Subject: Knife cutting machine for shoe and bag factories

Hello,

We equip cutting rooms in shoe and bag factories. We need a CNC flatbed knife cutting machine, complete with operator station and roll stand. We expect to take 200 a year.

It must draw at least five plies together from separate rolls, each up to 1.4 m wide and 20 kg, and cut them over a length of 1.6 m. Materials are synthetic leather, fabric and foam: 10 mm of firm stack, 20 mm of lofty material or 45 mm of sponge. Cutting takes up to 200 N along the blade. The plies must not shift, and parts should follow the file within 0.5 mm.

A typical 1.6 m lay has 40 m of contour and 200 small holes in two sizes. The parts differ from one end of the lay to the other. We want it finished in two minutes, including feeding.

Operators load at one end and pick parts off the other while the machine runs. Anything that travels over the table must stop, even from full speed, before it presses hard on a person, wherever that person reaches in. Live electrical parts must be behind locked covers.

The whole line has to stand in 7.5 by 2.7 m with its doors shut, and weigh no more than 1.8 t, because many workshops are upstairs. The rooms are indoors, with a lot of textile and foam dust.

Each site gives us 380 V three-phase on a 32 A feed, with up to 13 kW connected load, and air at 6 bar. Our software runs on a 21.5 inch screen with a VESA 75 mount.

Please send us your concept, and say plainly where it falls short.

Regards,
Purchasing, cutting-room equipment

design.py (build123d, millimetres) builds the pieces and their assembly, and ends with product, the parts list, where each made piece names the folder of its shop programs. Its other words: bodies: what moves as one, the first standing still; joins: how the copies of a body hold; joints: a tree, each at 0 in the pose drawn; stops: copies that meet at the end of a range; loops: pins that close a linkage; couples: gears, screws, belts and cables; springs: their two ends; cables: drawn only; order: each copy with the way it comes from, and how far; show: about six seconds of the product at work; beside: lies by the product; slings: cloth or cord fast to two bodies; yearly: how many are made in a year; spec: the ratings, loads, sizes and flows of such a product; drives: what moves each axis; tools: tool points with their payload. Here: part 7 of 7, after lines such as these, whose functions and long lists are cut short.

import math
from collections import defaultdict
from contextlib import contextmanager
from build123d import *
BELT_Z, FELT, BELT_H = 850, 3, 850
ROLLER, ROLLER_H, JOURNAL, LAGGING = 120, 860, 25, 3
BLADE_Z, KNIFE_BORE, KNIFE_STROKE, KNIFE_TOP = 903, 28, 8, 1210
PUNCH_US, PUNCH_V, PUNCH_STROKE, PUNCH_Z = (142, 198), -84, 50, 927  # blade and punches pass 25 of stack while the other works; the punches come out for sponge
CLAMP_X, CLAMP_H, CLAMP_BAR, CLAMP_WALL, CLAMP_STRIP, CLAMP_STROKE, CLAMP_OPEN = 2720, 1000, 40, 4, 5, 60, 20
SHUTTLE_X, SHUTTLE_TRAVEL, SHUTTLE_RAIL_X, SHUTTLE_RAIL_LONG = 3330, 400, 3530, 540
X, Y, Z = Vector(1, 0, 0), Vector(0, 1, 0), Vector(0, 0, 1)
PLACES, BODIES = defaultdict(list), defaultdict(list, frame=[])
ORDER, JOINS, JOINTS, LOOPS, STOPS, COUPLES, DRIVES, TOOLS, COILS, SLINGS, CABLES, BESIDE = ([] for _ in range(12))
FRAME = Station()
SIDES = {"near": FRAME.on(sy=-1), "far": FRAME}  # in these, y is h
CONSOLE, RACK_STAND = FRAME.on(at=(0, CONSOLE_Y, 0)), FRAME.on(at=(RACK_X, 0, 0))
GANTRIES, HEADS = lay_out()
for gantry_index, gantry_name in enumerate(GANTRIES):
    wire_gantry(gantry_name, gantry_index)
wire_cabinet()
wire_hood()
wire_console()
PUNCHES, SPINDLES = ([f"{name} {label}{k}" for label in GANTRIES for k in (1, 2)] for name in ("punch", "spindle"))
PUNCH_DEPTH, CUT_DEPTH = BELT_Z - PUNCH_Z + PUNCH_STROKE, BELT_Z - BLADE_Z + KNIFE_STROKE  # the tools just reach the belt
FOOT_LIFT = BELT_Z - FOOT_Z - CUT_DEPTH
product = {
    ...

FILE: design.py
    "bodies": dict(BODIES),
    "joins": JOINS,
    # The gantries share their rails, and the controller keeps their rail faces 540 apart.
    # The far inner bumpers touch at 538 and bottom at 465; the heads would meet at 450.
    "joints": JOINTS,
    "loops": LOOPS,
    "stops": STOPS,
    "couples": COUPLES,
    "drives": DRIVES,
    "tools": TOOLS,
    "springs": COILS,

    "slings": SLINGS,  # the cable chains, which are linked and long enough for the whole travel
    # Mains 380 V 3-phase 32 A: 18 mm cable, 5 x 6 mm2 > gland > main switch > 16 mm cables, 5 x 6 mm2 > breaker C32 > line filter > branch breakers.
    #   Its earth core goes to the bar on the frame's boss, and on to both gear plates, the isolator's door and both gantries.
    #   C25 > 14 mm cable, 4 x 4 mm2 > inverter 17 A, set to draw at most 6 kW > 12 mm screened cable, 4 x 2.5 mm2 > blower 7.5 kW.
    #   C16 > 11 mm cables, 5 x 2.5 mm2 > two contactors 25 A in series > an 8 mm cable, 3 x 1.5 mm2, for each phase > four servo drives on each.
    #   750 W drives (16.5 A peak) > 7 mm hybrid cable for power and encoder > four X servos and the feed servo.
    #   400 W drives (8.4 A peak) > 6 mm hybrid cable > Y servos and the shuttle's servo.
    #   100 W drives (4.8 A peak) > 5 mm hybrid cable > C servos, and Z servos with their brakes on the drives' brake output.
    #   Each hybrid cable has an earth core, which earths the motor and what it is screwed to.
    #   C6 > 7 mm cable, 3 x 1 mm2 > power supply.
    # 24 V 14.6 A: power supply > 8 mm cable, 2 x 2.5 mm2 > fuse block > motion controller (4 A), safety controller (6 A), console (5 A), each cabinet fan (1 A).
    #   Controller > EtherCAT > drives; > inverter's speed input; > teal network cable > computer > monitor.
    #   Controller > 6 mm cable > cabinet board > four zone valves and four feeder coils; each clamp's two reed switches come back that way, in series.
    #   Controller > 5 mm cable > head board > knife and punch valves and lamp; the punches' reed switches come back that way.
    #   Each of the three boards has a fuse of 1.5 A.
    #   Safety controller < stop buttons on the door and at both sides of the entry; < light curtain over the entry; < lid switch;
    #   < 7 mm cable < console's stop, start, reset and key switch;
    #   < 4 mm safety bus < input boxes on the legs < bumper switches, infrared beams and home switch, each on an input of its own.
    #   Safety controller > 5 mm cable from drive to drive: 24 V for their logic and the Z brakes, quick stop, and both channels of safe torque off.
    #   Any stop first brakes all servos at peak torque. After 0.15 s it takes their torque off, drops contactors and dump valve, and stops the inverter; the Z brakes close.
    # Air 6 bar: red hose > regulator > feeder valves > clamp cylinders; > 10 mm tube > head valves > knife, and both sides of each punch.
    #   A clamp bar sinks vented, by its own 100 N, and gets pressure only when both its reed switches, set to the stack, report it down.
    # Vacuum: deck > zone valves > manifold > 76 mm hose > dust filter > blower > silencer > 76 mm hose > out through the rear panel.
    "cables": CABLES,
    "order": ORDER,
    "beside": BESIDE,
    "show": [
        {"move": {"X A": 350, "Y A": 450, "X B": -300, "Y B": 1250}, "seconds": 0.9},
        {"move": {"Z A": PUNCH_DEPTH, "Z B": PUNCH_DEPTH, **dict.fromkeys(PUNCHES, -PUNCH_STROKE), **dict.fromkeys(SPINDLES, 720)}, "seconds": 0.3},
        {"move": dict.fromkeys(PUNCHES, 0), "seconds": 0.2},
        {"move": {"Z A": CUT_DEPTH, "Z B": CUT_DEPTH, "foot A": FOOT_LIFT, "foot B": FOOT_LIFT, "knife A": -KNIFE_STROKE, "knife B": -KNIFE_STROKE}, "seconds": 0.2},
        {"move": {"X A": 800, "X B": -700, "knife A": 0, "knife B": 0}, "seconds": 0.6},
        {"move": {"C A": 90, "C B": 90}, "seconds": 0.2},
        {"move": {"Y A": 1300, "Y B": 400, "knife A": -KNIFE_STROKE, "knife B": -KNIFE_STROKE}, "seconds": 0.8},
        {"move": {"C A": 180, "C B": 180}, "seconds": 0.2},
        {"move": {"X A": 350, "X B": -300, "knife A": 0, "knife B": 0}, "seconds": 0.6},
        {"move": {"Z A": 0, "Z B": 0, "foot A": 0, "foot B": 0, "shuttle": SHUTTLE_TRAVEL, "holding clamp": -CLAMP_OPEN}, "seconds": 0.5},
        {"move": {"shuttle clamp": -CLAMP_OPEN, "holding clamp": 0, "C A": 0, "C B": 0}, "seconds": 0.3},
        {"move": {"feed": -360 * SHUTTLE_TRAVEL / (math.pi * (ROLLER + FELT)), "shuttle": 0, "X A": 0, "Y A": 0, "X B": 0, "Y B": 0}, "seconds": 1.2},
        {"move": {"shuttle clamp": 0}, "seconds": 0.2},
    ],
    "spec": {
        "grams": 1570000,  # estimate: machine, console and roll rack
        "volts": 380,
        "watts": 13000,  # installed
        "loads": [{"on": f"Blade-{k}", "newtons": 200, "way": Z} for k in (1, 2)],
        "mates": [["Monitor plate-1", "VESA 75"]],
    },
}
